Our staff walk the aisles of indoor switchgear rooms every day to read meters and look for hot joints. We want a substation inspection robot with a mast camera to make these rounds by itself.

1. Quantity: 60 a year.
2. It takes a zoomed colour picture and a thermal picture of each meter. The cameras must look level over at least 700 mm of height, starting no higher than 0.8 m above the floor. The full rise may take 30 s.
3. The cameras must turn to face any side, and look 75° up and down.
4. The top of the mast must carry 10 kg besides the cameras, for later instruments.
5. With the mast down: at most 700 mm wide, 950 mm long and 850 mm high. It must turn round in a 1.1 m aisle and keep 50 mm clear of the floor.
6. Mass without added instruments: at most 90 kg.
7. It travels at 3 km/h or more on concrete with the mast down, and stands safely on slopes up to 3° with the mast up and loaded.
8. It has a 24 V supply and runs 8 hours between charges at an average of 100 W.
9. It must charge itself at our docks. These have two sprung contacts, 60 mm apart and 178 mm above the floor, which stand 80 mm proud, give 15 mm and supply 20 A.
10. It shares the aisles with people. It must slow down near them, stop when it touches something and keep out of open cable trenches. A stop button must cut every drive.
11. If power fails, nothing may drop or roll away, yet one person must be able to push it aside.
12. The rooms are dusty, and condensation drips from pipes. The colour camera must clear its own view.
13. Battery and electrics must be reachable without taking the mast out.

**Design reasoning**

**Loads behind the brief**

1. **Worst cases.** I size the wheels for 90 kg plus 10 kg of payload. The wheels are unsprung, so on an uneven floor two may carry everything: 100 × 9.81 / 2 = 490 N each, and 0.8 × 490 = 392 N sideways in a turn. The lift raises the payload (10 kg), the head (5.5 kg) and the moving stages (11.6 kg), the last two estimated: 27.1 × 9.81 = 266 N. I rate it at 350 N.

**Turning in a 1.1 m aisle**

2. **Four driven wheels, skid-steered.** Steered front wheels at 35° lock on this 390 mm wheelbase would need a circle of about 2.1 m. A 125 mm castor with 40 mm trail sweeps a 205 mm circle, which the battery and mast need. Turning about its middle, the skid-steered body sweeps 0.98 m.
3. **Wheel drives.** Turning on the spot at 85 kg (75 estimated plus payload) takes 208 N × 0.8 × 195/233 × 0.125 m = 17 N·m per wheel on average. A 200 W motor on a 36:1 right-angle gearbox gives 0.64 × 36 × 0.83 = 19 N·m, and 32 at peak. The rear wheels carry more than average and may draw on that peak. At 500°/s the 250 mm tyres run at 1.09 m/s.
4. **Axles.** Each is a 20 mm C45 shaft in two 6004 bearings. At the outer bearing: (490 × 21 + 392 × 125) / 785 mm³ = 76 MPa, or about twice that with the shoulder's notch, where C45 bears some 230 in rotating bending.

**A high view from a low body**

5. **Four moving stages.** With its wiper ring the fixed tube ends 557 mm above the floor. In tubes of this height two stages of 350 mm would leave the upper one about 20 mm of guided overlap, where two rows of 40 mm pads need 80. Tubes 60 mm taller would cure that, but raise the lowest view to about 770 mm, close to the 0.8 m limit. Four stages travel 156, 260, 156 and 208 mm, 780 in all. Their guided lengths at full height are 256, 116, 190 and 99 mm.
6. **Nested screws, not ropes.** A broken rope drops the head. Four trapezoidal screws (16 × 3, 28 × 5, 38 × 3, 48 × 4) sit inside each other, and bronze keys make them turn together. At a friction of 0.15 they need 350 N × (1.6 + 2.8 + 3.3 + 4.2) mm = 4.2 N·m, plus guide drag. A 150 W motor through 10:1 and a 2:1 belt gives about 8.4 N·m. At 150 rpm the 52 turns take 21 s. The steepest thread rises 0.066 per unit, so it holds at ordinary greased friction; the motor's brake backs it up.
7. **Guiding.** The extrusions leave 2.5 to 3.5 mm a side. Plain acetal pads on two sides are shimmed to the gauged gap, and pads on steel leaf springs face them.

**A head that holds its aim**

8. **Worm drives for pan and tilt.** Pods of 3 kg, 20 mm out of balance, ask 0.6 N·m. A stepper with a 2:1 belt alone gives 0.18 × 2 = 0.36 N·m and sags without power. With a 50:1 worm each axis is rated 3 N·m, 5 at peak, and holds by itself. Each axis has a hollow 20 mm shaft in two 6804 bearings.
9. **Wiper.** A leaf spring presses the blade with 1.7 N at 37.5 mm. Even at a friction of 1 that is 0.064 N·m, against 0.15 rated.

**Balance, people and power**

10. **Battery low and forward.** It offsets the mast behind the rear axle. It holds 25.6 V × 40 Ah = 1,024 Wh, for 800 needed. With the mast up the wheels are held to 0.3 m/s, and the mast rises only on slopes under 5°.
11. **Stopping.** The wheels creep at 0.05 m/s unless lidar and ultrasonic sensors see 0.6 m clear; in reverse only the two rear ultrasonic sensors look. Switching edges cover both bumpers, and four sensors watch for missing floor. A rubber switching edge rings the mast's opening, where the descending cap could trap a finger. The stop button drops the supply of all eight drives through a two-channel relay. A welded contactor alone would leave wheels and lift live, so the relay also takes their torque off at the drivers' own safe inputs, and reads the contactor's mirror contact before it lets them start again.
12. **Pushing by hand.** A key opens the wheel brakes from a separate 7 Wh reserve: 7 / (24 × 1.2) = 0.24 h.

**How 60 sets a year are made**

- Chassis: S235 sheet, 2.5 mm, laser cut, bent and welded. Electronics shelf, battery tray, lidar stand and mast brace: 5052 sheet.
- Large shells: vacuum-formed ABS. The hood's sides lean 9° so that it leaves its tool.
- Hatch, cowl, gutter and small brackets: sintered PA12, which needs no tool.
- Mast tubes, head housing and pod shells: 6063 extrusions, cut and machined.
- Foot, floors and plates: milled 6061. Rims and neck: turned 6061. Lead screws: C45. Their nuts and drive keys, and the worm wheels: bronze.
- Guide pads: moulded acetal, since each of the two kinds is needed 32 × 60 = 1,920 times a year.
- Bought: motors, bearings, belts, tyres, battery, cameras, sensors, controllers and fasteners.

**Cables**

- One flat 10 × 4 mm cord feeds the head. It hangs in a rolling loop inside a closed duct beside the screws.
- An 18-way slip ring carries power and data through pan. The pods' leads take a loose turn round the tilt shaft, then run inside it.
- A hose leads water from the gutter round the mast out behind the chassis.

**Assembly and service**

1. Weld and coat the chassis; fit axle units, gear motors, nose and bumpers.
2. Build the mast on the bench: screws and floors from the foot up, then tubes from above, narrowest first. Bolt it in.
3. Lower the loaded electronics shelf over the mast, then fit gutter, side panels, fenders and wheels.
4. Fit hood and tail, close the mast, and set the head on two dowels, where it plugs itself in.
5. Hoist the robot on to its stand, then raise the battery through the floor on its tray.

For service a hatch opens over the main electrics. Eight screws free hood and tail, and the hood slides up the raised mast.

**Verdict on each need**

1. 60 a year: the processes suit it; the assembly hours per robot have to be worked out.
2. Level view: met, 706 to 1,486 mm at the tilt axis, in 21 s. How small a dial the zoom camera and the thermal imager resolve is to be tested.
3. Aim: met, ±180° and ±90°. In the lowest 128 mm the lift sinks only with the pods parked level, fore and aft.
4. 10 kg: met by sums. The lift's rating covers the load. The head's base nearly fills the top plate, so instruments go on the head housing's roof and pan with the cameras. The roof is only 5 mm thick, and holes through it would let drips in; four blind M4 holes, 60 × 134 mm apart and 10 mm deep, run down into the 9 mm side walls instead. Instruments may be 144 mm wide, so that the pods swing past them. With their centre 50 mm above the roof and 50 mm off the pan axis, and a shove of 100 N, a screw holds (100 + 98) × 50 / (2 × 60) = 83 N and a pan bearing (100 × 185 + 98 × 50) / 20.5 = 1,141 N, of about 2,300 N static. On a 5° slope they ask 0.4 of the pan drive's 3 N·m. Sway at full height is to be tested; the 99 mm overlap is the shortest. There push and load press two guide pads with (100 × 542 + 98 × 50) / 67.5 = 876 N, and how far the tube walls give has to be worked out.
5. Size: met, 605 × 857 × 758 mm, with 60 mm ground clearance. With the mast down the head's roof lies at 750 mm, so instruments on it may be 100 mm high. The 0.98 m turning circle is to be tested, since uneven wheel loads shift its centre.
6. Mass: estimated 75 kg, to be weighed.
7. Speed: met, 3.9 km/h. Slope: with payload at the height of the top plate, tipping is estimated at 14°. On the head's roof its centre lies 210 mm higher, which lifts the robot's centre of mass, about 500 mm up, by 10 × 210 / 85 = 25 mm and leaves about 13°, to be tested. The rear tyres bear 500 × tan 14° = 125 mm behind that centre, so on the level a steady backward push of 85 × 9.81 × 125 / 1,580 = 66 N at the raised instruments tips the robot, less than the 100 N that their screws are reckoned for. With people in the aisles that is a weak spot, and it stays open. Bearing 100 N on a 3° slope takes 100 × 1,580 / (85 × 9.81) + 525 × tan 3° = 217 mm behind the centre, so rollers at least 92 mm behind the rear tyres' contact, let down before the mast rises, must be designed.
8. Energy: met with a new pack, 1,024 Wh for 8 × 100 = 800. At 80% of its capacity 819 are left, so it must be replaced by then.
9. Dock: the contacts fit. The plates lie 63 mm inside the rear edge, so at full contact travel 2 mm remain before the edge touches. Finding the dock in reverse, where the lidar can't see, is to be tested.
10. People: partly missed. In a turn on the spot, things within 450 mm of the robot's middle meet a wheel arch, which has no switch, at creep speed. The arches need switching edges too, and the safety relay inputs for them. In front of its seam the front arch is only the nose's 3 mm edge, which can't carry one, so a seat for them has to be worked out. The pods' park signal and the switch for the lowered mast have only one channel each. Both must be doubled and monitored by the relay; room in the head's cord and 14-pole plug, and in the mast for a second switch with its magnets, has to be found. The stop button cuts all eight drives. At creep speed a bumper's edge gives 3 + 1.5 + 2.5 = 7 of its 14 mm before the robot stands. Stopping from full speed, estimated at 0.2 m, and at trenches is to be tested.
11. Power failure: holding is met by screws and worms for mast and head. On a 3° slope each wheel brake must hold 85 × 9.81 × sin 3° × 0.125 / 4 = 1.4 N·m, which its order has to state. Pushing effort is to be tested.
12. Dust, drips and wiping: to be tested. The control board lies bare in unfiltered cooling air, so it needs a protective coating or a cover.
13. Access: met, but the battery comes out only with the robot on a stand, since nobody may work under a hanging robot. We supply one to the assembly shop and to each site: two steel rails 400 mm high that bear the tyres, with end stops, built for 200 kg. A hoist sets the robot on it by its shackle holes. Between the tyres 402 mm are free for the 276 mm battery tray, and under the tray 462 mm for the 193 mm that it and the battery are high.

The model that follows doesn't have the arch edges, the two doubled channels, the rollers against tipping and the control board's protection yet, and they hold up its release.

design.py (build123d, millimetres) builds the pieces and their assembly, and ends with product, the parts list, where each made piece names the folder of its shop programs. Part 1 of 5:

FILE: design.py
"""Substation inspection robot: skid-steered base, four-stage mast, pan-tilt head with two camera pods.

The nose points to -y."""
from functools import cache
from math import atan, atan2, copysign, cos, degrees, pi, radians, sin, sqrt, tan

from build123d import *


SIDES = (-1, 1)
UP = (Align.CENTER, Align.CENTER, Align.MIN)
CLEAR = {2.5: 2.9, 3: 3.4, 4: 4.5, 5: 5.5, 6: 6.6, 8: 9}  # ISO 273 clearance holes
PITCH = {2: 0.4, 2.5: 0.45, 3: 0.5, 4: 0.7, 5: 0.8, 6: 1, 8: 1.25}  # ISO 261 coarse threads


def polar(r, angle):
    return r * cos(radians(angle)), r * sin(radians(angle))


def circle_of(r, count, first=0):
    return [polar(r, first + k * 360 / count) for k in range(count)]


def corners(x, y):
    return [(i * x, j * y) for i in SIDES for j in SIDES]


# Standard parts
SOCKET = {3: (5.5, 2.5), 4: (7, 3), 5: (8.5, 4), 6: (10, 5)}  # ISO 4762 head, key
BUTTON = {2.5: (4.7, 1.5), 3: (5.7, 2), 4: (7.6, 2.5), 5: (9.5, 3), 6: (10.5, 4), 8: (14, 5)}  # ISO 7380 head, key
FLANGED = {3: (6.9, 0.7), 4: (9.4, 0.8), 5: (11.8, 1)}  # ISO 7380-2 flange, its thickness
BEARINGS = {"626": (6, 19, 6), "6001": (12, 28, 8), "6004": (20, 42, 12), "6804": (20, 32, 7), "6805": (25, 37, 7), "6807": (35, 47, 7), "6809": (45, 58, 7)}
SHAFT_CLIP = {6: (5.7, 0.7), 12: (11.5, 1), 20: (19, 1.2), 25: (23.9, 1.2), 35: (33, 1.5), 45: (42.5, 1.75)}  # DIN 471 groove, thickness
BORE_CLIP = {32: (33.7, 1.2), 37: (39, 1.5), 42: (44.5, 1.75), 47: (49.5, 1.75), 58: (61, 2)}  # DIN 472 groove, thickness
CLIP_PLAY, PRESS = 0.1, 0.02  # in a circlip's groove; by which pressed seats are bored under size
CLINCH_HOLE, CLINCH_BODY = {4: 5.4, 5: 6.4, 6: 8.7}, {4: (7.9, 2), 5: (8.7, 2), 6: (11, 4)}  # self-clinching nuts
CLIP_AXIS, CLIP_SCREW, CLIP_LEGS, CLIP_WALL = 4.2, 11, 2.6, 1.2  # nylon clips for a 6 mm hose and for the flat cord
BUSH_HOLE = 10  # nylon cable bush
INSERT_D, INSERT_L = 5, 8  # M4 heat-set insert
STANDOFF_HOLE, STANDOFF_L = 4.2, 8  # M3 self-clinching standoff
THUMB_HEAD, THUMB_DISC, THUMB_H, THUMB_L = 16, 3.5, 9.5, 8  # M4 knurled screw, DIN 464
LUG_W, LUG_T, LUG_L, LUG_TUBE, LUG_BARREL = 8.5, 1.7, 20, 4.8, 7  # M5 ring terminal for 4 mm2
DOWEL_D, DOWEL_L, DOWEL_SLIP = 4, 12, 4.05  # ISO 2338, and the reamed hole that slips over it
BELT_FORMS = {2: (0.254, 0.63, 0.6), 5: (0.57, 1.7, 1.5)}  # by pitch: pitch line over the pulley, back, tooth radius

# Running gear
TYRE_D, TYRE_W, RIM_D = 250, 64, 172
AXLE_Y, AXLE_Z, WHEEL_FACE = 195, TYRE_D / 2, 266

# Shells
WALL, GLUE = 3, 0.15  # of the formed ABS shells, and their glue lines
HOOD_FOOT, HOOD_HALF, HOOD_LEAN = 326, 210, 9  # lower edge, half width there, lean of the sides
HOOD_FRONT, HOOD_RAKE, HOOD_BOW, HOOD_CORNER = -357, 27, 1600, 56
HOOD_BACK, BACK_LEAN, BACK_CORNER = 352, 3, 46
DECK_Z, DECK_CROWN, EDGE_R = 438, 2200, 7
VALLEY_R, VALLEY_HALF = 3.3, 184  # what the sheet keeps where the turret rises from the deck
TURRET_Z, TURRET_FRONT, TURRET_RAKE, TURRET_CORNER = 577, 155, 10, 30
FLANK_X, FLANK_KNEE, FLANK_GAP = 221, 120, 1  # upright part of the side panels, radius into the lean, gap to the hood
SKIRT_Z, BELT_Z, PANEL_END = 76, 373, 306
HOOD_LAP = 5  # the hood ends so far behind the side panels' top edges, and lifts straight out between them
ARCH_Y, ARCH_R, ARCH_X, ARCH_LIP, FLARE, FLARE_BLEND = -199, 154, 274, 10, 30, 18
REAR_ARCH_R, SEAM_ANGLE, SEAM = 163, 25, 1
NOTCH_Y, NOTCH_W, NOTCH_Z = -4, 98, 344
PANEL_BROW = [(-284, 297), (-238, 331), (-185, 359), (-120, BELT_Z)]  # (y, z) of the side panel's falling top edge
NOSE_TOP = 294
NOSE_ROWS = [  # sections of the left half, from the middle out to the wheel arch, top row first
    [(0, -357, 331), (82, -355, 331), (147, -351, 328), (188, -337, 329), (210, -306, 331), (214, -275, 325), (215, -248, 312), (234, -233, 299), (259, -229, 285), (282, -225, 272)],
    [(0, -364, 297), (74, -362, 299), (130, -359, 296), (169, -354, 300), (199, -337, 299), (214, -315, 298), (221, -290, 290), (239, -277, 281), (259, -269, 272), (282, -263, 260)],
    [(0, -370, 263), (66, -368, 267), (120, -365, 266), (155, -362, 266), (184, -355, 266), (206, -338, 264), (222, -322, 259), (242, -311, 255), (263, -304, 246), (282, -294, 240)],
    [(0, -375, 228), (63, -374, 228), (113, -371, 229), (150, -368, 230), (179, -363, 231), (201, -354, 227), (222, -345, 226), (244, -338, 220), (264, -329, 217), (282, -320, 212)],
    [(0, -380, 188), (64, -378, 192), (114, -376, 191), (148, -374, 190), (176, -371, 191), (200, -366, 188), (222, -361, 185), (242, -355, 184), (263, -348, 181), (282, -338, 178)],
    [(0, -383, 148), (63, -382, 147), (111, -380, 147), (146, -378, 148), (174, -376, 145), (200, -371, 148), (222, -367, 146), (241, -363, 142), (263, -357, 140), (282, -347, 139)],
    [(0, -384, 104), (62, -383, 104), (111, -381, 104), (147, -378, 103), (174, -376, 105), (199, -370, 102), (220, -366, 103), (242, -361, 99), (264, -355, 98), (282, -345, 97)],
    [(0, -383, 58), (63, -382, 60), (114, -379, 57), (149, -376, 56), (177, -372, 57), (199, -362, 58), (221, -352, 54), (242, -347, 54), (264, -341, 55), (282, -333, 61)],
]
MOUTH_Z, MOUTH_TOP, MOUTH_FOOT, MOUTH_R = 141, 181, 214, 34  # the low slot: height, half widths, corner
SONARS = [(-217, 162), (-87, 159), (87, 159), (217, 162)]
SONAR_HOLE = 19
GRILLE_Z, GRILLE_PITCH, GRILLE_SLOT, GRILLE_ARM, GRILLE_CELLS, GRILLE_ROWS = 189, 19, 2.5, 8, 19, 4
DASH_Z, DASH_L = 259, 5  # the row of short slots over the honeycomb
TAIL_Y, TAIL_CORNER = 357, 50
MAST_Y = 246

# Chassis
TRAY_T, TRAY_HALF, TRAY_Z, TRAY_TOP, TRAY_BRIM = 2.5, 180, 65.5, 325, 201
TRAY_FRONT, TRAY_BACK, BRIM_FRONT = -335, 330, -300
FLOOR_Z = TRAY_Z + TRAY_T
TRAY_PATH = [(-TRAY_BRIM, TRAY_TOP - TRAY_T), (-TRAY_HALF, TRAY_TOP - TRAY_T), (-TRAY_HALF, TRAY_Z), (TRAY_HALF, TRAY_Z), (TRAY_HALF, TRAY_TOP - TRAY_T), (TRAY_BRIM, TRAY_TOP - TRAY_T)]
FRONT_WALL_PATH = [(TRAY_FRONT + 28, NOSE_TOP - TRAY_T), (TRAY_FRONT + TRAY_T, NOSE_TOP - TRAY_T), (TRAY_FRONT + TRAY_T, FLOOR_Z)]
BRIM_X = 192  # the line of the screws in the tray's brims
BLOCK_YS, SHELF_SCREW_YS = (-70, 90, 275), (-270, 10, 185)
SIDE_WINDOWS = [(0, 243, 110, 110), (-10, 128, 120, 76)]  # y, z, length, height
FRONT_WINDOWS, AERIAL_HOLE = [(s * 105, 228, 110, 86) for s in SIDES], (227, 306)
FENDER_SCREW_R, FENDER_SCREW_ANGLES = 134, (35, 90, 145)
FENDER_SCREWS = [(AXLE_Y + y, AXLE_Z + z) for y, z in (polar(FENDER_SCREW_R, a) for a in FENDER_SCREW_ANGLES)]
SHELF_T, SHELF_HALF = 2, 199
SHELF_Z = TRAY_TOP + SHELF_T
CABLE_HOLES = [(-140, 140), (140, 140), (0, 125), (146, 40), (-120, -262), (120, -262)]
CABLE_HOLE, GROMMET_BORE, GROMMET_SLOTS, UNDER_SHELF = 32, 26, circle_of(8.5, 6) + [(0, 0)], 290
BATTERY, BATTERY_Y = (190, 250, 170), -165  # 8 lithium iron phosphate cells in series
PAD_FREE, PAD_T = 6, 4  # the straps squeeze the battery's soft foam pad by a third
BAY, BAY_LAP, BAY_T = (240, 300), 18, 3  # the battery drops out through the floor on its own tray
BAY_SCREWS = corners(130, 110) + [(s * 130, 0) for s in SIDES] + [(0, s * 159) for s in SIDES]
GUARD_HALF, GUARD_LAP, GUARD_SCREWS = 37, 15, corners(45, 45)  # the lift's belt is reached through the floor too
PACK_SOCKET, PACK_SOCKET_Y, PACK_POLES, PACK_DATA = (60, 20, 16), 108, (-10, 10), 23  # the battery's shrouded socket: two poles and its gauge's port
STRAP_T, STRAP_W, STRAP_BEND, STRAP_X, STRAP_YS = 2, 25, 3, 108, (-70, 70)
STRAP_RISE = PAD_T + BATTERY[2]
STRAP_PATH = [(-115, 0), (-BATTERY[0] / 2, 0), (-BATTERY[0] / 2, STRAP_RISE), (BATTERY[0] / 2, STRAP_RISE), (BATTERY[0] / 2, 0), (115, 0)]
STOP_PATH, STOP_W, STOP_SCREWS, STOP_SET = [(0, 26), (0, 0), (21, 0)], 110, [(s * 40, 12) for s in SIDES], 4
LAMP_SCREWS = [(x, TRAY_FRONT + 18) for x in (-140, 0, 140)]
NOSE_SCREWS = [(-30, 156), (30, 156)]
SPEAKER_AT, SPEAKER_PITCH, SPEAKER_T = (0, 232), 54, 3
MICROPHONE_Z, MICROPHONE_HOLE = 185, 12  # behind the grille
FAN_AT, FAN_PITCH, FAN_T, FAN_BORE = (-125, -197), 50, 15, 56  # on the shelf, blowing up into the electrics bay
TAIL_SCREWS = [(x, z) for x in (-145, 145) for z in (190, 308)]
CHARGE_Z, CHARGE_BLOCK, CHARGE_PLATE = 178, (120, 40, 30), (44, 28, 5)
CHARGE_XS, CHARGE_SCREW_XS, TERMINAL_SEAT, PLATE_SEAT = (-30, 30), (-52, 52), 14, 28
LUG_SLOT, CHARGE_LEADS = 16, [(s * 100, 250) for s in SIDES]
LEAD_HOLE, EDGE_LEAD_X, WALL_LEAD_X = 12, 38, 120  # where the safety edge's lead passes bar and wall
SONAR_LEAD_X, DROP_LEAD_X = 150, 162  # where the rear sonars' and the drop sensors' leads pass the walls

# Bumpers
BUMPER_Z, BUMPER_H, BUMPER_T, BUMPER_REACH = 76, 30, 8, 74
BUMPER_PATH = [(-300, BUMPER_REACH - 44), (-135, BUMPER_REACH), (135, BUMPER_REACH), (300, BUMPER_REACH - 44)]
BUMPER_BEND, EDGE_DEPTH, EDGE_H = 250, 14, 27
BUMPER_SWEEP = degrees(atan2(BUMPER_PATH[2][1] - BUMPER_PATH[3][1], BUMPER_PATH[3][0] - BUMPER_PATH[2][0]))
BAR_TIP = tuple(end - short for end, short in zip(BUMPER_PATH[3], polar(EDGE_DEPTH, -BUMPER_SWEEP)))  # the edge wraps round the bar's ends
BAR_PATH = [(-BAR_TIP[0], BAR_TIP[1]), *BUMPER_PATH[1:3], BAR_TIP]
DROP_X, DROP_LENS, DROP_DIP, DROP_SENSOR = 212, (-4.5, 70), 35, (10, 16)  # behind the bar, looking out under it along each wheel's track
DROP_HOLDER, DROP_SCREWS = (36, 3, 16), [(s * 12.5, 85) for s in SIDES]
CARRIER_Z, CARRIER_HALF, CARRIER_LIP, CARRIER_WING = 100, 150, 95, (170, 196)
CARRIER_PATH = [(0, 136), (0, CARRIER_Z), (BUMPER_REACH - TRAY_T, CARRIER_Z), (BUMPER_REACH - TRAY_T, BUMPER_Z)]
CARRIER_BOLTS = [(x, 123) for x in (-138, -104, 104, 138)]
BAR_SCREWS = [(x, 85) for x in (-75, 0, 75)]
SHACKLES, SHACKLE_HOLE = [(s * 120, 53) for s in SIDES], 12  # for lifting and towing

# Wheel unit: z runs outward from the tray's side
HOUSING_D, HOUSING_L, HOUSING_FLANGE, HOUSING_FLANGE_T, HOUSING_PILOT = 54, 50, 84, 8, 50
HOUSING_BOLTS = circle_of(35, 4, 45)
WHEEL_BEARING_ZS, SLEEVE_L = (0.5, 26), 13.5
SEAL_Z, SEAL_SHAFT = 43, 25
AXLE_END, AXLE_STUB, AXLE_FLANGE, HUB_Z = -63, 18, 52, 62
KEY_W, KEY_L, KEY_Z, KEY_SEAT = 6, 40, -36, 3.5  # DIN 6885
WHEEL_BOLTS = circle_of(19, 6, 30)
RIM_FACE, RIM_BACK, RIM_SEAT, RIM_BORE, RIM_LIP, RIM_BARB = WHEEL_FACE - TRAY_HALF, 22, 162, 154, 5, 1.5
HUB_D, HUB_WELL, HUB_TOP, SPOKE_W, SPOKES, SPOKE_FILLET = 54, 49, 83, 6, 6, 6
GEARBOX, GEARBOX_L, OUTPUT_D, WHEEL_MOTOR_D, WHEEL_MOTOR_END = 84, 62, 30, 60, 182

# Covers and fittings
HATCH_Y, HATCH, HATCH_R, HATCH_GAP, LEDGE = -17, (348, 246), 25, 1, 13
HATCH_SEAL, SEAL_INSET, SEAL_GROOVE = 3, 0.5, 2  # a square foam strip in the ledge, squeezed by a third
POSTS, POST_L = [(x, HATCH_Y + y) for x, y in corners(158, 107)], 80  # under the hatch
POST_SEAT = SHELF_Z + POST_L + 7
HANDLE_X, HANDLE_Y, CUP, CUP_FLOOR = 130, -14, (56, 86), 408
HANDLE, HANDLE_TOP, HANDLE_PITCH = (22, 66), 430, 46
LIDAR_Y, LIDAR_FOOT, LIDAR_BODY, LIDAR_HOLE, LIDAR_PITCH = -226, 390, 106, 88, 80
COWL_TOP, COWL_FOOT_D, COWL_TOP_D, COWL_WINDOW = 511, 102, 86, (447, 490)
COLLAR, COLLAR_TOP, COLLAR_BORE, MAST_OPENING = (178, 164), 592, (160, 144), (166, 150)
COLLAR_FLANGE, COLLAR_SPIGOT, COLLAR_LEAD, COLLAR_LEAD_HOLE = 3, 16, (0, -79), 3.2  # the rest of its height is a switching edge
GUTTER_FLOOR, GUTTER_TOP, GUTTER_WALL, GUTTER_SLEEVE, DRAIN_AT, DRAIN_D = 516, 570, 2.5, 16, (-50, 72), 6
GUTTER_BASE, GUTTER_SCREW_DROP, GUTTER_REBATE = 5, 11, 2.2  # the rebate squeezes its foam strip by a good quarter
DRAIN_CLIP = (-75, 230)  # on the rear wall
SEAM_LINE = (3, 1)  # width and depth of the line across the turret's top
TURRET_SLOT_Y, TURRET_SLOT_Z, TURRET_SLOT_H, TURRET_SLOT_RUN = 228.5, 563.5, 7, 38  # an air outlet high in each side
TURRET_SLOT_D, TURRET_SLOT_X = 25, 178.5  # its ends run out with the disc cutter
SWITCHES, SWITCH_Z, SWITCH_HOLE = [(110, 0), (-110, 0), (-110, -50)], 505, 22.3  # stop button, power button and recovery key
SWITCH_PLATE, SWITCH_PLATE_T = [(146, -110), (124, 45)], 1.5  # its corners, from between the switches
STRIP_H = 28.5
STRIP_PATH = [(-210.5, -240), (-210.5, -346), (-70, -360), (70, -360), (210.5, -346), (210.5, -240)]  # its ends run out under the side panels' brows
STRIP_BENDS = [53, 900, 900, 53]
LAMP_BAR, LAMP_Y = (320, 8, 16), -336
BLOCK_Z, BLOCK_W = 295, 30  # glued blocks that hold the side panels
FENDER_R, FENDER_EDGE_R, FENDER_X, FENDER_LIP = 161, 154, 270, 11
FENDER_KNEE, FENDER_DRAFT, FENDER_BRACKET_H = FLANK_X + 1 - TRAY_HALF, 2.6, 16
ANTENNA_X, ANTENNA_YS, ANTENNA_TOP = -254, (219, 276), 645
BRACKET_Z, BRACKET_TOP, BRACKET_R = 304, 368, 22
BRACKET_LEAD = (AERIAL_HOLE[0], 314)
BRACKET_SCREWS, BRACKET_SEAT, BRACKET_HOLE = [(BRACKET_LEAD[0] + s * 19, 311) for s in SIDES], -225, 7  # through panel and block into the chassis
TAIL_FOOT, TAIL_SONARS, TAIL_VENTS, TAIL_VENT_Z = 110, [(-105, 160), (105, 160)], 13, 262
TAIL_POST = TAIL_Y - WALL - TRAY_BACK

# Electrics on the shelf, name: (size, places, the M4 holes in its flange, its sockets)
# Those under the hatch have four screws; those beyond it have two knurled ones, which a hand reaches through the hatch.
UNITS = {
    "Computer": ((150, 120, 52), [(-62, -55)], corners(65, 65), ("speaker", "microphone", "router", "lidar", "inertial", "thermal", "zoom", "board")),
    "Safety relay": ((100, 44, 36), [(-72, 52)], corners(43, 27), ("front edge", "rear edge", "collar", "mast low", "drivers", "lidar", "sensors", "key", "stop", "coil", "bus", "board")),
    "Battery isolator": ((36, 44, 30), [(0, 52)], corners(12, 27), ("battery", "load")),
    "Main fuse": ((90, 36, 30), [(72, 52)], corners(38, 23), ("converter", "contactor", "plus", "sense", "minus", "diode", "dock")),
    "Converter": ((40, 100, 24), [(-166, -30)], [(0, s * 60) for s in SIDES], ("enable", "feed", "load")),
    "Charge diode": ((36, 46, 24), [(165, -50)], [(0, s * 33) for s in SIDES], ("load", "dock")),
    "Router": ((84, 64, 26), [(138, -188)], [(0, s * 42) for s in SIDES], ("computer", "board", "antenna 1", "antenna 2")),
    "Inertial sensor": ((36, 30, 20), [(-42, -151)], [(s * 28, 0) for s in SIDES], ("computer",)),
    "Sensor controller": ((56, 36, 26), [(48, -150)], [(s * 36, 0) for s in SIDES], ("drop 1", "drop 2", *[f"sonar {n}" for n in (1, 2, 3, 4)], "relay", "board", "sonar 5", "sonar 6", "drop 3", "drop 4")),
    "Brake release unit": ((36, 80, 34), [(-174, -196)], [(0, s * 50) for s in SIDES], (*[f"brake {n}" for n in (1, 2, 3, 4)], "key", "board")),
    "Lift driver": ((60, 50, 26), [(-70, 132)], [(s * 40, 0) for s in SIDES], ("bus out", "motor", "low", "rail", "high", "bus in")),
    "Contactor": ((60, 50, 44), [(70, 132)], [(s * 40, 0) for s in SIDES], ("lift", "right", "coil", "feed", "left")),
    "Wheel driver": ((80, 120, 34), [(-132, 240), (132, 240)], [(0, s * 70) for s in SIDES], ("bus in", "front", "rail", "rear", "bus out")),
}
POWER_SOCKETS = ("battery", "load", "converter", "contactor", "plus", "minus", "diode", "dock", "feed", "rail", "motor", "front", "rear", "lift", "right", "left")
POWER_SOCKET, SIGNAL_SOCKET, SOCKET_DEPTH, UNIT_FLANGE = 10, 6, 4, 2
BASE_BOARD, BASE_BOARD_AT, BOARD_T = (110, 130), (82, -58), 1.6
BASE_BOARD_HOLES = corners(BASE_BOARD[0] / 2 - 5, BASE_BOARD[1] / 2 - 5)
BASE_PLUGS = {  # on the control board
    "supply": (-25, 54), "CAN": (12, 54), "relay": (30, 54), "mast": (-44, 34), "computer": (-44, 8), "router": (-44, -14), "lidar": (-44, -32),
    "LED bar": (44, -38), "fan": (44, -22), "brakes": (-34, -56), "sensors": (-18, -56), "pack volts": (44, 34), "pack gauge": (44, 16),
}
STAND_RISE = LIDAR_FOOT - SHELF_Z - SHELF_T
STAND_PATH = [(-80, 0), (-55, 0), (-55, STAND_RISE), (55, STAND_RISE), (55, 0), (80, 0)]
STAND_SCREWS = corners(70, 36)

# Mast: tube 0 is fixed, 1 to 4 rise. Four nested lead screws, keyed to each other, lift all stages at once
TUBES = [(149, 133), (138, 122), (127, 111), (116, 100), (105, 89)]
TUBE_TOPS = [557, 718, 983, 1139, 1361]
TUBE_WALL, TUBE_R, FACET_W, FACET_DEPTH = 2.5, 6, 54, 1
STAGES = (1, 2, 3, 4)
SCREW_D = {1: 16, 2: 28, 3: 38, 4: 48}  # trapezoidal threads, 30 degrees
LEAD = {1: 3, 2: 5, 3: 3, 4: 4}
SCREW_BEARING = {2: "6805", 3: "6807", 4: "6809"}
NUT_D, NUT_FLANGE, NUT_FLANGE_T, NUT_THREAD, NUT_SEAT, NUT_TOP = {1: 45, 2: 55, 3: 66, 4: 58}, 18, 5, 11, 17, 29
KEYWAY_R, DRIVE_KEY, DRIVE_KEY_Z, KEY_PLAY = {1: 3.5, 2: 9.5, 3: 15.5}, (5, 22), 26, 0.2  # two opposed keyways, cut well under the thread's root
KEY_TOPS = {1: (10.8, 12.2), 2: (16.3, 17.3), 3: (21.1, 22.3)}  # radii that a key reaches: its back, and the lug under the bearing
TURNS, OVERRUN, SPINDLE_X = 52, 1, -14  # the working stroke, and the turn that is left at each end before the stops
TRAVEL = {k: TURNS * LEAD[k] for k in STAGES}
FOOT_Z, PLATE_T, FOOT_HALF, FOOT_BOLTS = 100, 12, (92, 76), corners(82, 58)
FOOT_TOP, STAGE_STEP = FOOT_Z + 2 * PLATE_T, NUT_TOP + NUT_FLANGE_T
FLOOR_ZS = [FOOT_Z + PLATE_T] + [FOOT_TOP + NUT_FLANGE_T + (k - 1) * STAGE_STEP + sum((TURNS + OVERRUN) * LEAD[j] for j in STAGES[:k]) for k in STAGES]
FOOT_BEARING_ZS = (FOOT_Z, FOOT_TOP - 10)
CORD_W, CORD_T, CORD_YS = 10, 4, (-33, -9, 33)  # the flat cord, and its rising, hanging and travelling run
DUCT, DUCT_WALL, DUCT_R, DUCT_X, DUCT_TOP, DUCT_PLAY = (16, 76), 1.5, 3, 38.5, 541, 2  # its duct stands beside the screws, and the floors pass over it
SADDLE_NOSE, SADDLE_DEPTH, SADDLE_BEND_DROP, SADDLE_TAPER = 6, 20, 10, 1.4
LOOP_Z, CORD_CLIP_YS = 512, (-100, 6)  # the middle of the rolling loop with the mast up; the clips under the foot and the top plug
FOOT_POCKET, FOOT_BOSS = (76, 100), 40  # lightens the foot
PLUG_SCREW_X, PLUG_PLAY, PLUG_LEAD_IN, SEAT_LEAD_IN = 16, (0.3, 0.2), 1, 0.5
SHELF_PLAY, SHELF_SEAT = 1.5, 0.3  # round the fixed tube, and behind it, where the brace pushes it home
BRACE, BRACE_JAW, BRACE_SCREWS, BRACE_SET = (168, 27.5), 9, [(s * 40, -76.5) for s in SIDES], 3
WIPER_LIP, WIPER_DEPTH, WIPER_PLAY = 1.5, 8, 0.8
PILE_W, PILE_H, PILE_ROOM, PILE_DROP = 4.8, 2.8, 2, 1.6  # the pile strip in each wiper: width, free and fitted height, depth under the mouth
PAD, PAD_PEG, PAD_PEG_L, PAD_PEG_Y, PAD_LEAD_IN, SHIM_T = (9, 24, 2.4), 6, 2.4, 6.5, 0.4, 0.5
SPRUNG_PAD, SPRUNG_PEG_Y, BRIDGE, CROWN = (9, 40, 2.3), 16.5, (26, 0.8), (8, 2.7)  # the bridge's span and thickness; the crown's length and free height
LEAF_W, LEAF_T, LEAF_BEND, LEAF_FREE, LEAF_NIB = 8, 0.4, 4, 5, (3, 1.5)  # the steel leaf under the bridge, bent so many degrees further than it sits
LEAF_PATH = [(0.5 - BRIDGE[0] / 2, 0), (0, SPRUNG_PAD[2] - BRIDGE[1] - LEAF_T), (BRIDGE[0] / 2 - 0.5, 0)]
LIFT_TEETH, LIFT_SPAN, LIFT_PULLEY_Z, LIFT_BOLTS = (32, 16), 114.3, 72, corners(23.57, 23.57)  # HTD 5M belt, 350 long; NEMA 23 face
LIFT_PILOT, LIFT_SET = 38.1, 2.5  # the motor slides so far in its holes to tension the belt
LIFT_BELT_W, LIFT_SHAFT, LIFT_MOTOR_L = 15, 10, 186
PULLEY_FLAT = (4.4, 9)  # height over the axis, length
PULLEY_KEY, PULLEY_KEY_SEAT, PULLEY_KEY_Z = (3, 16), 1.8, 14  # DIN 6885
SENSOR_Y, SENSOR_Z, SENSOR_PAST = 37, 20, 4  # a Hall switch answers 3 mm before the magnet faces it: 1 mm past the stroke, 2 mm before the stop
LOW_MAGNETS, LOW_PITCH = 4, 7.5  # a row, like poles outward, that keeps the "mast low" switch on over the head's last 128 mm
CAP, CAP_H, CAP_T, CAP_SCREWS, CAP_BORE, CAP_HOLE = (156, 140), 46, 2, corners(32, 22), 30, 38
CAP_RELIEF, CAP_EAR, CAP_GAP = 1, 6, 0.4  # at the folded corners
CAP_TOP = TUBE_TOPS[4] + CAP_T
TOP_PLATE, TOP_SCREW_DROP = (146, 128, 8), 5.5
HEAD_DOWELS, HEAD_SOCKET, HEAD_PLUG = [(-42, 0), (42, 8)], (16, 22), (12.4, 5)  # the head goes on one way only, and plugs itself in
CLOCK_W, CLOCK_R, CLOCK_PLAY = 6, 14.5, 0.05  # the keyways that clock socket and plug to those dowels

# Head
HEAD_BASE, HEAD_BOLTS = (134, 112, 8), corners(60, 32)
BASE_Z = CAP_TOP + TOP_PLATE[2]
NECK_D, NECK_Z, NECK_BOLTS, NECK_PILOT = 92, BASE_Z + HEAD_BASE[2] + 1, circle_of(36, 4, 45), 42
BOX_Z, BOX_H, BOX_W, BOX_L, BOX_WALL, BOX_ROOF = 1412, 118, 144, 100, 9, 5
TILT_Z, COVER_T = 1486, 3
INSTRUMENT_HOLES = corners(30, 67)  # M4, blind, from the roof down into the side walls
GASKET_FREE, GASKET_T = 1.5, 1.2  # soft rubber, squeezed by a fifth
COVER_SCREWS = [(s * (BOX_W - BOX_WALL) / 2, z) for s in SIDES for z in (9, BOX_H / 2, BOX_H - 9)] + [(0, BOX_WALL / 2), (0, BOX_H - BOX_WALL / 2)]
HEAD_BOARD, HEAD_BOARD_AT = (60, 92), (31, 61)
HEAD_PLUGS = {"slip ring": (-8, -39), "pan encoder": (-25, -22), "tilt encoder": (-25, -6), "tilt motor": (-25, 10), "pan motor": (-25, 26), "thermal pod": (14, -31), "zoom pod": (14, -39),
              "motor rail": (-14.5, -21), "wiper": (20, 0)}
LEAD_CLIP_AT, LEAD_CLIP, LEAD_LOOP = (-25, 50), (3.2, 10.4), 24  # (x, z) of the pod leads' clip, its slot, and their loop's radius round the tilt shaft
HEAD_BOARD_HOLES = corners(HEAD_BOARD[0] / 2 - 4, HEAD_BOARD[1] / 2 - 4)

# Worm drive, alike for pan and tilt: z is the output axis, from the wall that carries it
SHAFT_D, SHAFT_BORE, SHAFT_FLAT, SHAFT_INLET = 20, 12.5, 9.3, 45
SLIP_RING_L = 26
MODULE, WHEEL_TEETH, WORM_D, WORM_L, BACKLASH = 0.8, 50, 14, 20, 0.04
WORM_FLAT, WORM_JOURNAL = 2.5, 5.98
MESH_SET, CARRIER_SINK = 0.8, (10.5, 2.6)  # the carrier slides so far under its screws, to close the mesh
WORM_X, WORM_Z, WHEEL_FACE_W, WHEEL_HUB = (MODULE * WHEEL_TEETH + WORM_D) / 2, 14, 8, (30, 8)
LEAD_ANGLE = degrees(atan(MODULE / WORM_D))
HEAD_TEETH, HEAD_SPAN, PULLEY_GAP = (32, 16), 30.6, 1  # GT2 belt, 110 long
STEPPER_SET = 1.5  # the motor slides so far in its holes to tension the belt
MOTOR_X, STEPPER, STEPPER_L, STEPPER_BOLTS = 31, 35, 34, corners(13, 13)  # NEMA 14
MOTOR_Z = WORM_Z + sqrt(HEAD_SPAN**2 - (MOTOR_X - WORM_X) ** 2)
LUG_IN, LUG_OUT, CARRIER_W, CARRIER_FLOOR = 16, 24, 34, 5
CARRIER_SCREWS, READER_SCREWS = [(MOTOR_X + 2, -8), (MOTOR_X + 2, 8)], [(-26, -6), (-26, 6)]
ENCODER_D, ENCODER_W = 27, 5
SPINDLE_FLANGE, SPINDLE_BOLTS = (46, 5), circle_of(17.5, 4, 45)
PAN_BEARING_ZS = (BOX_Z - SLEEVE_L - BEARINGS["6804"][2], BOX_Z)

# Pods: x runs away from the head's middle, y up, z along the pod
POD_W, POD_H, POD_L, POD_WALL, POD_R, POD_SHOULDER, POD_Y, POD_END = 90, 94, 170, 3, 8, 18, 120, 6
POD_SEAL_FREE, POD_SEAL = 1, 0.8  # the gaskets under the end plates, squeezed by a fifth
POD_PORTS = [(-38, -40), (38, -40), (36, 38), (-38, 40)]  # screw ports in the extrusion
SHIELD_T, SHIELD_L, SHIELD_DROP, SHIELD_SCREWS = 1.5, 190, 27, [(x, z) for x in (-24, 12) for z in (-48, 48)]
SHIELD_PATH = [(-POD_W / 2 - 1, POD_H / 2), (POD_W / 2, POD_H / 2), (POD_W / 2, POD_H / 2 - SHIELD_DROP)]
VENT_Y, VENT_D = 11, 8
SHIELD_CAP, SHIELD_CAP_AT = (20, 3), (-6, 24)  # on the zoom pod only
POD_HUB, POD_HUB_BOLTS, POD_HUB_NOSE, POD_HUB_TIP = (44, 10), circle_of(18, 4, 45), 26.8, (24.6, 1)  # the tip meets the bearing's inner ring
HUB_KEY, HUB_KEY_SEAT, HUB_KEY_Z, HUB_KEYWAY = (3, 12), 1.8, 80, 11.4  # DIN 6885
THERMAL_Y, THERMAL_WINDOW, CAMERA_Y, CAMERA_WINDOW, GLASS_T = 11, 46, -7, 46, 3
FILL_LIGHTS, FILL_D = [(-15, 33), (15, 33)], 10
CAMERAS = {"thermal": ((44, 44, 56), THERMAL_Y), "zoom": ((50, 56, 84), CAMERA_Y)}  # block, height of its axis
LENS_D, CAMERA_SCREWS = 38, corners(14, 18)
WIPER_AT, WIPER_PARK, WIPER_L, WIPER_RISE, WIPER_BOLTS = (-27, -29), 12, 62, 10, circle_of(7.5, 2, 45)
WIPER_HUB, ARM_SCREW_YS, BLADE_L, WIPER_SEAL = (10, 23, 6), (7.5, 13.5), 49, (5.5, 2)  # the seal is the seat of an O-ring 3 x 1.5
ARM_T, ARM_W, ARM_BEND, ARM_FREE = 0.3, 6, 2, 8  # a leaf spring, bent so many degrees further than it sits: 1.7 N on the blade's middle
ARM_PATH = [(4, WIPER_RISE + WIPER_HUB[2]), (20, WIPER_RISE + WIPER_HUB[2]), (33, WIPER_RISE + 1), (42, WIPER_RISE + 1)]


def turned(profile):
    """A closed (radius, z) outline, revolved about Z."""
    with BuildPart() as part:
        with BuildSketch(Plane.XZ):
            Polygon(*profile, align=None)
        revolve(axis=Axis.Z)
    return part.part


def block(x0, x1, y0, y1, z0, z1):
    return Solid.make_box(x1 - x0, y1 - y0, z1 - z0, Plane((x0, y0, z0)))


def sink(d, depth):
    """A flat-bottomed hole at the current locations."""
    Cylinder(d / 2, depth, align=(Align.CENTER, Align.CENTER, Align.MAX), mode=Mode.SUBTRACT)


def tapped(size, depth):
    """A blind tapped hole at the current locations, drilled three pitches deeper than its thread."""
    sink(size, depth)
    sink(size - PITCH[size], depth + 3 * PITCH[size])


def countersunk(size, depth):
    """A clearance hole for an ISO 10642 screw at the current locations."""
    sink(CLEAR[size], depth)
    Cone(size / 2, 1.12 * size, 0.62 * size, align=(Align.CENTER, Align.CENTER, Align.MAX), mode=Mode.SUBTRACT)


def facing(point, way, x_dir=None):
    """A place whose z points the given way."""
    return Location(Plane(point, x_dir=x_dir, z_dir=way))


def band(path, radii, t):
    """The section of a bent sheet: t thick on the left of path, with these inside radii at its corners."""
    points = [Vector(p) for p in path]
    lefts = [Vector(0, 0, 1).cross((b - a).normalized()) for a, b in zip(points, points[1:])]
    mitres = [lefts[0], *((a + b) / (1 + a.dot(b)) for a, b in zip(lefts, lefts[1:])), lefts[-1]]
    other = [p + m * t for p, m in zip(points, mitres)]
    with BuildSketch() as section:
        Polygon(*[(p.X, p.Y) for p in points + other[::-1]], align=None)
        for k, r in enumerate(radii, 1):
            inner, outer = (other[k], points[k]) if lefts[k - 1].cross(lefts[k]).Z > 0 else (points[k], other[k])
            fillet(section.vertices().sort_by_distance(outer)[0], r + t)
            fillet(section.vertices().sort_by_distance(inner)[0], r)
    return section.sketch


def ring(bore, outside, height, z=0):
    return turned([(bore / 2, z), (outside / 2, z), (outside / 2, z + height), (bore / 2, z + height)])


def with_socket(profile, key, top):
    with BuildPart() as screw:
        add(turned(profile))
        with BuildSketch(Plane.XY.offset(top)):
            RegularPolygon(key / 2, 6, major_radius=False)
        extrude(amount=-0.55 * key, mode=Mode.SUBTRACT)
    return screw.part


def shank(size, length):
    return [(0, -length), (0.39 * size, -length), (size / 2, 0.12 * size - length)]


@cache
def make_cap_screw(size, length):
    head, key = SOCKET[size]
    return with_socket([*shank(size, length), (size / 2, 0), (head / 2, 0), (head / 2, 0.9 * size), (0.45 * head, size), (0, size)], key, size)


@cache
def make_button_screw(size, length):
    (head, key), high = BUTTON[size], 0.55 * size
    return with_socket([*shank(size, length), (size / 2, 0), (head / 2, 0), (head / 2, 0.15 * high), (0.43 * head, 0.55 * high), (0.26 * head, high), (0, high)], key, high)


@cache
def make_flanged_screw(size, length):
    (head, key), (flange, thick), high = BUTTON[size], FLANGED[size], 0.55 * size
    return with_socket([*shank(size, length), (size / 2, 0), (flange / 2, 0), (flange / 2, thick), (0.46 * head, thick), (0.26 * head, high), (0, high)], key, high)


@cache
def make_flat_screw(size, length):
    return with_socket([*shank(size, length), (size / 2, -0.62 * size), (1.12 * size, 0), (0, 0)], BUTTON[size][1], 0)


@cache
def make_set_screw(size, length):
    return with_socket([*shank(size, length), (size / 2, 0), (0, 0)], size / 2, 0)


@cache
def make_thumb_screw():
    """Its knurl is left off"""
    r, low = THUMB_HEAD / 2, THUMB_H - THUMB_DISC
    return turned([*shank(4, THUMB_L), (2, 0), (4, 0), (4, low), (r - 0.4, low), (r, low + 0.4), (r, THUMB_H - 0.4), (r - 0.4, THUMB_H), (0, THUMB_H)])


def make_dowel():
    r = DOWEL_D / 2
    return turned([(0, 0), (r - 0.4, 0), (r, 0.4), (r, DOWEL_L - 0.4), (r - 0.4, DOWEL_L), (0, DOWEL_L)])


def make_ring_lug():
    """Its palm lies on z = 0, and the lead leaves along +x."""
    end = LUG_L - LUG_W / 2
    with BuildPart() as lug:
        with BuildSketch():
            Circle(LUG_W / 2)
            Polygon((0, -LUG_W / 2), (LUG_W / 2, -LUG_W / 2), (end - LUG_BARREL + 1, -1.5), (end - LUG_BARREL + 1, 1.5), (LUG_W / 2, LUG_W / 2), (0, LUG_W / 2), align=None)
            Circle(5.3 / 2, mode=Mode.SUBTRACT)
        extrude(amount=LUG_T)
        with Locations(facing((end - LUG_BARREL, 0, LUG_TUBE / 2 + 0.05), (1, 0, 0))):
            Cylinder(LUG_TUBE / 2, LUG_BARREL, align=UP)
    return lug.part


def make_o_ring(bore, cord):
    with BuildPart() as seal:
        Torus((bore + cord) / 2, cord / 2)
    return seal.part


@cache
def make_hexagon(size, flats, length):
    """A pillar that is tapped through."""
    with BuildPart() as nut:
        with BuildSketch():
            RegularPolygon(flats / 2, 6, major_radius=False)
            Circle(size / 2, mode=Mode.SUBTRACT)
        extrude(amount=length)
    return nut.part


@cache
def make_inner_ring(name):
    bore, outside, width = BEARINGS[name]
    return ring(bore, bore + 0.32 * (outside - bore), width)


@cache
def make_outer_ring(name):
    """With its balls and seals, which lie 0.3 under the faces."""
    bore, outside, width = BEARINGS[name]
    r0, r1, r2 = (bore + 0.32 * (outside - bore)) / 2 + 0.03, (outside - 0.32 * (outside - bore)) / 2, outside / 2
    return turned([(r0, 0.3), (r1, 0.3), (r1, 0), (r2, 0), (r2, width), (r1, width), (r1, width - 0.3), (r0, width - 0.3)])


@cache
def make_circlip(size, inside=False):
    groove, thick = (BORE_CLIP if inside else SHAFT_CLIP)[size]
    wide = 1 + 0.06 * size
    with BuildPart() as clip:
        add(ring(groove - 2 * wide, groove, thick) if inside else ring(groove, groove + 2 * wide, thick))
        Box(size, 0.12 * size, thick, align=(Align.MIN, Align.CENTER, Align.MIN), mode=Mode.SUBTRACT)
    return clip.part


def shaft_groove(size, z):
    """Outline points, upward, of a DIN 471 groove that begins at z."""
    groove, thick = SHAFT_CLIP[size]
    return [(size / 2, z), (groove / 2, z), (groove / 2, z + thick + CLIP_PLAY), (size / 2, z + thick + CLIP_PLAY)]


def bore_groove(size, z, r=None):
    """Outline points, downward, of a DIN 472 groove whose lower flank lies at z."""
    (groove, thick), r = BORE_CLIP[size], r or size / 2
    return [(r, z + thick + CLIP_PLAY), (groove / 2, z + thick + CLIP_PLAY), (groove / 2, z), (r, z)]


@cache
def make_standoff():
    return turned([(1.5, 0), (STANDOFF_HOLE / 2, 0), (STANDOFF_HOLE / 2, STANDOFF_L), (1.5, STANDOFF_L)])


@cache
def make_clinch_nut(size=4):
    shank_r, (body, high) = CLINCH_HOLE[size] / 2, CLINCH_BODY[size]
    return turned([(size / 2, -0.9), (shank_r, -0.9), (shank_r, 0), (body / 2, 0), (body / 2, high), (size / 2, high)])


@cache
def make_key(size, length):
    """DIN 6885 A, square in section; it lies on z = 0, along x."""
    with BuildPart() as key:
        with BuildSketch():
            SlotOverall(length, size)
        extrude(amount=size)
        chamfer(key.faces().sort_by(Axis.Z)[0].edges() + key.faces().sort_by(Axis.Z)[-1].edges(), 0.3)
    return key.part


def make_hose_clip():
    """It lies on z = 0, and the hose runs along y."""
    with BuildPart() as clip:
        with BuildSketch(Plane.XZ):
            Rectangle(CLIP_SCREW + 5, CLIP_LEGS, align=Align.MIN)
            with Locations((0, CLIP_AXIS)):
                Circle(CLIP_AXIS)
                Circle(3, mode=Mode.SUBTRACT)
        extrude(amount=5, both=True)
        with Locations((CLIP_SCREW, 0)):
            Hole(2.2)
    return clip.part


def make_cord_clip():
    """It lies on z = 0, and the flat cord runs along y."""
    with BuildPart() as clip:
        with BuildSketch(Plane.XZ):
            Rectangle(CLIP_SCREW + 5, CLIP_LEGS, align=Align.MIN)
            Rectangle(CORD_W + 2 * CLIP_WALL, CORD_T + CLIP_WALL, align=(Align.CENTER, Align.MIN))
            Rectangle(CORD_W, CORD_T, align=(Align.CENTER, Align.MIN), mode=Mode.SUBTRACT)
        extrude(amount=5, both=True)
        with Locations((CLIP_SCREW, 0)):
            Hole(2.2)
    return clip.part


def make_lead_clip():
    """It sticks on z = 0, and grips three leads that run along y."""
    with BuildPart() as clip:
        with BuildSketch(Plane.XZ):
            Rectangle(20, CLIP_WALL, align=(Align.CENTER, Align.MIN))
            Rectangle(LEAD_CLIP[0] + 2 * CLIP_WALL, LEAD_CLIP[1] + CLIP_WALL, align=(Align.CENTER, Align.MIN))
            with Locations((0, CLIP_WALL)):
                Rectangle(LEAD_CLIP[0], LEAD_CLIP[1] - CLIP_WALL, align=(Align.CENTER, Align.MIN), mode=Mode.SUBTRACT)
        extrude(amount=4, both=True)
    return clip.part


@cache
def make_cable_bush():
    r = BUSH_HOLE / 2
    return turned([(3.5, -3.7), (r, -3.7), (r, 0), (r + 1.5, 0), (r + 1.5, 1.5), (4.5, 1.5), (3.5, 0.5)])


@cache
def make_grommet(hole, bore, panel):
    r, lip = hole / 2, hole / 2 + hole / 16
    return turned([(bore / 2, -2), (lip, -2), (lip, 0), (r, 0), (r, panel), (r + 2, panel), (r + 2, panel + 2), (bore / 2, panel + 2)])


def pitch_radius(pitch, teeth):
    return pitch * teeth / (2 * pi)


@cache
def make_pulley(pitch, teeth, bore, width, hub, hub_d, key=0):
    """A flanged timing pulley: its hub from z = 0, with a set screw hole toward +x, then the teeth. A keyway lies toward -x."""
    over, _, tooth = BELT_FORMS[pitch]
    r = pitch_radius(pitch, teeth) - over
    with BuildPart() as pulley:
        with BuildSketch(Plane.XY.offset(hub + 0.5)):
            Circle(r)
            with PolarLocations(r - 0.2 * tooth, teeth):
                Circle(tooth, mode=Mode.SUBTRACT)
        extrude(amount=width + 0.5)
        Cylinder(hub_d / 2, hub, align=UP)
        with Locations((0, 0, hub), (0, 0, hub + width + 1)):
            Cylinder(r + 0.9 * pitch, 0.5, align=UP)
        Hole(bore / 2)
        with Locations(facing((hub_d / 2, 0, hub / 2), (1, 0, 0))):
            sink(3 if pitch == 2 else 4, hub_d / 2)
        if key:
            add(block(-bore / 2 - 0.47 * key, 0, -key / 2, key / 2, 0, hub + width + 2), mode=Mode.SUBTRACT)
    return pulley.part


@cache
def make_belt(pitch, teeth, span, width):
    """Drawn in place: the first pulley at the origin, the second at x = span."""
    over, back, tooth = BELT_FORMS[pitch]
    r1, r2 = (pitch_radius(pitch, n) - over for n in teeth)
    lean = atan2(r1 - r2, sqrt(span**2 - (r1 - r2) ** 2))
    with BuildPart() as belt:
        with BuildSketch():
            for more, mode in ((back, Mode.ADD), (0, Mode.SUBTRACT)):
                with BuildSketch(mode=mode):
                    with BuildLine():
                        a, b = Vector(sin(lean), cos(lean)) * (r1 + more), Vector(span, 0) + Vector(sin(lean), cos(lean)) * (r2 + more)
                        Line(a, b)
                        ThreePointArc(b, (span + r2 + more, 0), (b.X, -b.Y))
                        Line((b.X, -b.Y), (a.X, -a.Y))
                        ThreePointArc((a.X, -a.Y), (-r1 - more, 0), a)
                    make_face()
            run = [a + (b - a).normalized() * pitch * k for k in range(2, int((b - a).length / pitch) - 1)]
            with Locations(*[(p.X, s * (p.Y - 0.05)) for p in run for s in SIDES]):
                Circle(0.9 * tooth)
        extrude(amount=width)
    return belt.part


def hood_half(z):
    return HOOD_HALF - (z - HOOD_FOOT) * tan(radians(HOOD_LEAN))


def hood_trunk(front, rake, corner, top, inset, foot):
    """The hood's leaning walls from foot to top; front is the y of the bowed front wall at the hood's lower edge."""
    rise, half = top - foot, hood_half(foot) - inset / cos(radians(HOOD_LEAN))
    y0 = front + inset / cos(radians(rake)) + (foot - HOOD_FOOT) * tan(radians(rake))
    y1 = HOOD_BACK - inset - (foot - HOOD_FOOT) * tan(radians(BACK_LEAN))
    slim = half - rise * tan(radians(HOOD_LEAN))
    with BuildPart() as trunk:
        with BuildSketch(Plane.XZ):
            Polygon((-half, foot), (half, foot), (slim, top), (-slim, top), align=None)
        extrude(amount=500, both=True)
        with BuildSketch(Plane.YZ):
            Polygon((-500, foot), (y1, foot), (y1 - rise * tan(radians(BACK_LEAN)), top), (-500, top), align=None)
        extrude(amount=300, both=True, mode=Mode.INTERSECT)
        with BuildSketch(Plane.XY.offset(foot)):
            with Locations((0, y0 + HOOD_BOW)):
                Circle(HOOD_BOW)
        extrude(amount=rise / cos(radians(rake)), dir=(0, sin(radians(rake)), cos(radians(rake))), mode=Mode.INTERSECT)
        upright = trunk.edges().filter_by(lambda e: e.bounding_box().size.Z > rise - 1).sort_by(Axis.Y)
        fillet(upright[:2], corner - inset)
        fillet(trunk.edges().filter_by(lambda e: e.bounding_box().size.Z > rise - 1 and e.center().Y > HOOD_BACK - 40), BACK_CORNER - inset)
    return trunk.part


@cache
def deck_crown(inset=0):
    """All that lies under the crowned deck."""
    return Solid.make_cylinder(DECK_CROWN - inset, 1000, Plane((0, -500, DECK_Z - DECK_CROWN), x_dir=(0, 0, -1), z_dir=(0, 1, 0)))


def turret_form(inset, foot):
    front = TURRET_FRONT - (TURRET_Z - HOOD_FOOT) * tan(radians(TURRET_RAKE))
    with BuildPart() as turret:
        add(hood_trunk(front, TURRET_RAKE, TURRET_CORNER, TURRET_Z - inset, inset, foot))
        fillet(turret.faces().sort_by(Axis.Z)[-1].edges(), EDGE_R - inset)
    return turret.part


@cache
def hood_form(inset=0, foot=HOOD_FOOT):
    with BuildPart() as deck:
        add(hood_trunk(HOOD_FRONT, HOOD_RAKE, HOOD_CORNER, DECK_Z + 5, inset, foot))
        add(deck_crown(inset), mode=Mode.INTERSECT)
        split(bisect_by=Plane.XZ.offset(-MAST_Y))
        fillet(deck.faces().sort_by(Axis.Z)[-1].edges().filter_by(lambda e: e.center().Y < MAST_Y - 1), EDGE_R - inset)
    with BuildPart() as hood:
        add(turret_form(inset, foot))
        add(deck.part)
    return hood.part


def valley_blend(sunk=0.3):
    with BuildPart() as blend:
        add(deck_crown(sunk) & block(-250, 250, 100, 400, DECK_Z - 30, DECK_Z + 1))
        add(turret_form(sunk, DECK_Z - 25))
        fillet(blend.faces().filter_by(lambda f: f.bounding_box().size.X > 490).sort_by(Axis.Z)[-1].inner_wires()[0].edges(), VALLEY_R)
        add(block(-VALLEY_HALF, VALLEY_HALF, 120, 155, DECK_Z - 12, DECK_Z + 6), mode=Mode.INTERSECT)
    return blend.part


def flank_outline(inset, foot, top):
    """The body's width over its height: upright below, leaning with the hood above."""
    out = FLANK_GAP + WALL - inset
    knee = HOOD_FOOT - (FLANK_X - HOOD_HALF - FLANK_GAP - WALL) / tan(radians(HOOD_LEAN))
    with BuildSketch() as outline:
        Polygon((0, foot), (FLANK_X - inset, foot), (FLANK_X - inset, knee), (hood_half(top) + out, top), (0, top), align=None)
        fillet(outline.vertices().filter_by_position(Axis.Y, knee - 1, knee + 1), FLANK_KNEE - inset)
    return outline.sketch

@cache
def panel_form(inset=0):
    """The left flank with the flare over its front wheel, which turns in to a flat lip."""
    lip = ARCH_R - inset / cos(radians(FLARE)) + inset * tan(radians(FLARE))
    with BuildPart() as flank:
        extrude(Plane.XZ.offset(-PANEL_END - 40) * flank_outline(inset, -120, BELT_Z + 40), amount=800)
        with Locations(Plane((ARCH_X - inset, ARCH_Y, AXLE_Z), x_dir=(0, 0, -1), z_dir=(-1, 0, 0))):
            Cone(lip, lip + 70 * tan(radians(FLARE)), 70, align=UP)
        cone = flank.faces().filter_by(GeomType.CONE)[0]
        fillet(cone.edges().filter_by(lambda e: e.bounding_box().max.X < FLANK_X + 1), FLARE_BLEND + inset)
        fillet(flank.faces().sort_by(Axis.X)[-1].edges(), 2 * WALL - inset)
    return flank.part


def seam_point(r, shift):
    """(y, z) on the seam between nose and side panel, r from the wheel arch's centre."""
    a = radians(SEAM_ANGLE)
    return ARCH_Y - r * sin(a) + shift * cos(a), AXLE_Z + r * cos(a) + shift * sin(a)


def panel_outline(play=0):
    """The side panel's trim line, seen from the side as (y, z)."""
    with BuildSketch() as outline:
        with BuildLine():
            edge = seam_point((NOSE_TOP + WALL - AXLE_Z) / cos(radians(SEAM_ANGLE)), SEAM / 2)
            Spline(edge, *PANEL_BROW[1:], tangents=((1, 0.6), (1, 0)))
            Polyline(PANEL_BROW[-1], (PANEL_END + play, BELT_Z), (PANEL_END + play, SKIRT_Z), (ARCH_Y, SKIRT_Z), seam_point(0, SEAM / 2), edge)
        make_face()
        with Locations((ARCH_Y, AXLE_Z)):
            Circle(ARCH_R - ARCH_LIP, mode=Mode.SUBTRACT)
        with Locations((AXLE_Y, AXLE_Z)):
            Circle(REAR_ARCH_R, mode=Mode.SUBTRACT)
            Rectangle(2 * REAR_ARCH_R, TYRE_D, align=(Align.CENTER, Align.MAX), mode=Mode.SUBTRACT)
        with Locations((NOTCH_Y, NOTCH_Z)):
            RectangleRounded(NOTCH_W - 2 * play, 80, 12, align=(Align.CENTER, Align.MIN), mode=Mode.SUBTRACT)
        fillet(outline.vertices().filter_by(lambda v: abs(v.Y - BELT_Z) < 0.1 and abs(v.X - NOTCH_Y) < NOTCH_W / 2 + 1), 6)
    return outline.sketch


@cache
def nose_face():
    rows = [[(-x, y, z) for x, y, z in row[:0:-1]] + row for row in NOSE_ROWS]
    curves = [Edge.make_spline([Vector(p) for p in row], parameters=list(range(len(row)))) for row in rows]
    face = Shell.make_loft([Wire([c]) for c in curves]).face()
    return face if face.normal_at().Y < 0 else -face


def nose_spot(x, z):
    """Where the nose's skin lies at (x, z), and its outward normal."""
    return nose_face().find_intersection_points(Axis((x, -500, z), (0, 1, 0)))[0]


@cache
def nose_lining():
    """The nose's inner face."""
    return Solid.thicken(nose_face(), -WALL).faces().sort_by(SortBy.AREA)[-2]


@cache
def sonar_places():
    return [facing(*nose_spot(x, z)) for x, z in SONARS]


def grille_nodes():
    """The middles of the three-armed slots that make the nose's honeycomb."""
    rise = GRILLE_PITCH * sqrt(3) / 2
    counts = [GRILLE_CELLS - abs(row - 2) % 2 - 2 * (row == 0) for row in range(GRILLE_ROWS)]
    return [((k - (n - 1) / 2) * GRILLE_PITCH, GRILLE_Z + row * rise) for row, n in enumerate(counts) for k in range(n)]


def grille_dashes():
    """The lower ends of the upright slots over the honeycomb."""
    return [((k - (GRILLE_CELLS - 1) / 2) * GRILLE_PITCH, DASH_Z) for k in range(GRILLE_CELLS)]


def grille_hooks():
    """The two-armed slots in which the top row runs out, each as its middle and the angles of its arms."""
    x, z = grille_nodes()[-1]
    return [((s * (x + GRILLE_PITCH), z), (90, 90 - s * 120)) for s in SIDES]


def grille_slot(angles=(90, 210, 330)):
    with BuildSketch() as slot:
        for angle in angles:
            SlotCenterPoint(polar(GRILLE_ARM / 2, angle), polar(GRILLE_ARM, angle), GRILLE_SLOT)
    return slot.sketch


def mouth_outline():
    with BuildSketch() as mouth:
        Polygon((-MOUTH_FOOT, SKIRT_Z - 5), (MOUTH_FOOT, SKIRT_Z - 5), (MOUTH_TOP, MOUTH_Z), (-MOUTH_TOP, MOUTH_Z), align=None)
        fillet(mouth.vertices().group_by(Axis.Y)[-1], MOUTH_R)
    return mouth.sketch


def make_nose():
    top = NOSE_TOP - GLUE
    with BuildPart() as nose:
        add(Solid.thicken(nose_face(), -WALL))
        with BuildSketch(Plane.YZ):
            Polygon((-420, SKIRT_Z), (ARCH_Y - SEAM, SKIRT_Z), seam_point(0, -SEAM / 2), seam_point((top - AXLE_Z) / cos(radians(SEAM_ANGLE)) + SEAM / 2 * tan(radians(SEAM_ANGLE)), -SEAM / 2), (-420, top), align=None)
        extrude(amount=ARCH_X, both=True, mode=Mode.INTERSECT)
        extrude(Plane.XZ * mouth_outline(), amount=450, mode=Mode.SUBTRACT)
        with Locations(*[place * Pos(0, 0, 2) for place in sonar_places()]):
            sink(SONAR_HOLE, WALL + 4)
        with BuildSketch(Plane.XZ):
            with Locations(*grille_nodes()):
                add(grille_slot())
            for middle, angles in grille_hooks():
                with Locations(middle):
                    add(grille_slot(angles))
            with Locations(*[(x, z + DASH_L / 2) for x, z in grille_dashes()]):
                SlotCenterToCenter(DASH_L, GRILLE_SLOT, rotation=90)
        extrude(amount=450, mode=Mode.SUBTRACT)
    return nose.part


@cache
def make_left_panel():
    with BuildPart() as panel:
        add(panel_form())
        add(panel_form(WALL), mode=Mode.SUBTRACT)
        extrude(Plane.YZ.offset(100) * panel_outline(), amount=ARCH_X, dir=(1, 0, 0), mode=Mode.INTERSECT)
    return panel.part


def windows(table):
    with BuildSketch() as openings:
        for x, y, length, height in table:
            with Locations((x, y)):
                RectangleRounded(length, height, 15)
    return openings.sketch


def guard_outline(grow=0):
    with BuildSketch() as outline:
        RectangleRounded(2 * (GUARD_HALF + grow), LIFT_SPAN + 2 * (GUARD_HALF + grow), 12 + grow)
    return outline.sketch


def make_tray():
    with BuildPart() as tray:
        extrude(Plane.XZ.offset(-TRAY_BACK) * band(TRAY_PATH, [TRAY_T] * 4, TRAY_T), amount=TRAY_BACK - TRAY_FRONT, dir=(0, -1, 0))
        add(block(-250, 250, TRAY_FRONT, BRIM_FRONT, NOSE_TOP - 4, TRAY_TOP), mode=Mode.SUBTRACT)
        with BuildSketch(Plane.YZ):
            with Locations((-AXLE_Y, AXLE_Z), (AXLE_Y, AXLE_Z)):
                Circle(HOUSING_PILOT / 2 + 0.15)
                with Locations(*HOUSING_BOLTS):
                    Circle(CLEAR[6] / 2)
            add(windows(SIDE_WINDOWS))
            with Locations(*FENDER_SCREWS):
                Circle(CLINCH_HOLE[4] / 2)
        extrude(amount=TRAY_HALF, both=True, mode=Mode.SUBTRACT)
        with Locations(facing((-TRAY_HALF, *AERIAL_HOLE), (-1, 0, 0))):
            sink(LEAD_HOLE, TRAY_T)
        with Locations(*[facing((-TRAY_HALF, y, z), (-1, 0, 0)) for y, z in BRACKET_SCREWS]):
            sink(CLINCH_HOLE[5], TRAY_T)
        with BuildSketch(Plane.XY.offset(TRAY_TOP)):
            with Locations(*[(s * BRIM_X, y) for s in SIDES for y in SHELF_SCREW_YS]):
                Circle(CLINCH_HOLE[4] / 2)
            with Locations(*[(s * BRIM_X, y) for s in SIDES for y in BLOCK_YS]):
                Circle(CLEAR[4] / 2)
        extrude(amount=-TRAY_T, mode=Mode.SUBTRACT)
        with BuildSketch(Plane.XY.offset(FLOOR_Z)):
            with Locations((0, BATTERY_Y)):
                RectangleRounded(*BAY, 10)
                with Locations(*BAY_SCREWS):
                    Circle(CLINCH_HOLE[4] / 2)
            with Locations((SPINDLE_X, MAST_Y - LIFT_SPAN / 2)):
                add(guard_outline())
                with Locations(*GUARD_SCREWS):
                    Circle(CLINCH_HOLE[4] / 2)
            with Locations(*[(x, MAST_Y + y) for x, y in FOOT_BOLTS]):
                Circle(CLEAR[8] / 2)
            with Locations((0, 45)):
                with GridLocations(16, 0, 11, 1):
                    SlotOverall(60, 6, rotation=90)  # cooling air comes in here
        extrude(amount=-TRAY_T, mode=Mode.SUBTRACT)
    return tray.part


def end_wall(top, side):
    """The outline that both end walls share, with the bumper's bolt holes."""
    half = TRAY_HALF - TRAY_T
    with BuildSketch() as wall:
        Polygon((-half, top), (-half, FLOOR_Z + 4), (4 - half, FLOOR_Z), (half - 4, FLOOR_Z), (half, FLOOR_Z + 4), (half, top), align=None)
        with Locations(*CARRIER_BOLTS):
            Circle(CLINCH_HOLE[6] / 2, mode=Mode.SUBTRACT)
        with Locations(*[(x, BAR_SCREWS[0][1]) for x in (side * WALL_LEAD_X, -DROP_LEAD_X, DROP_LEAD_X)]):
            Circle(LEAD_HOLE / 2, mode=Mode.SUBTRACT)
    return wall.sketch
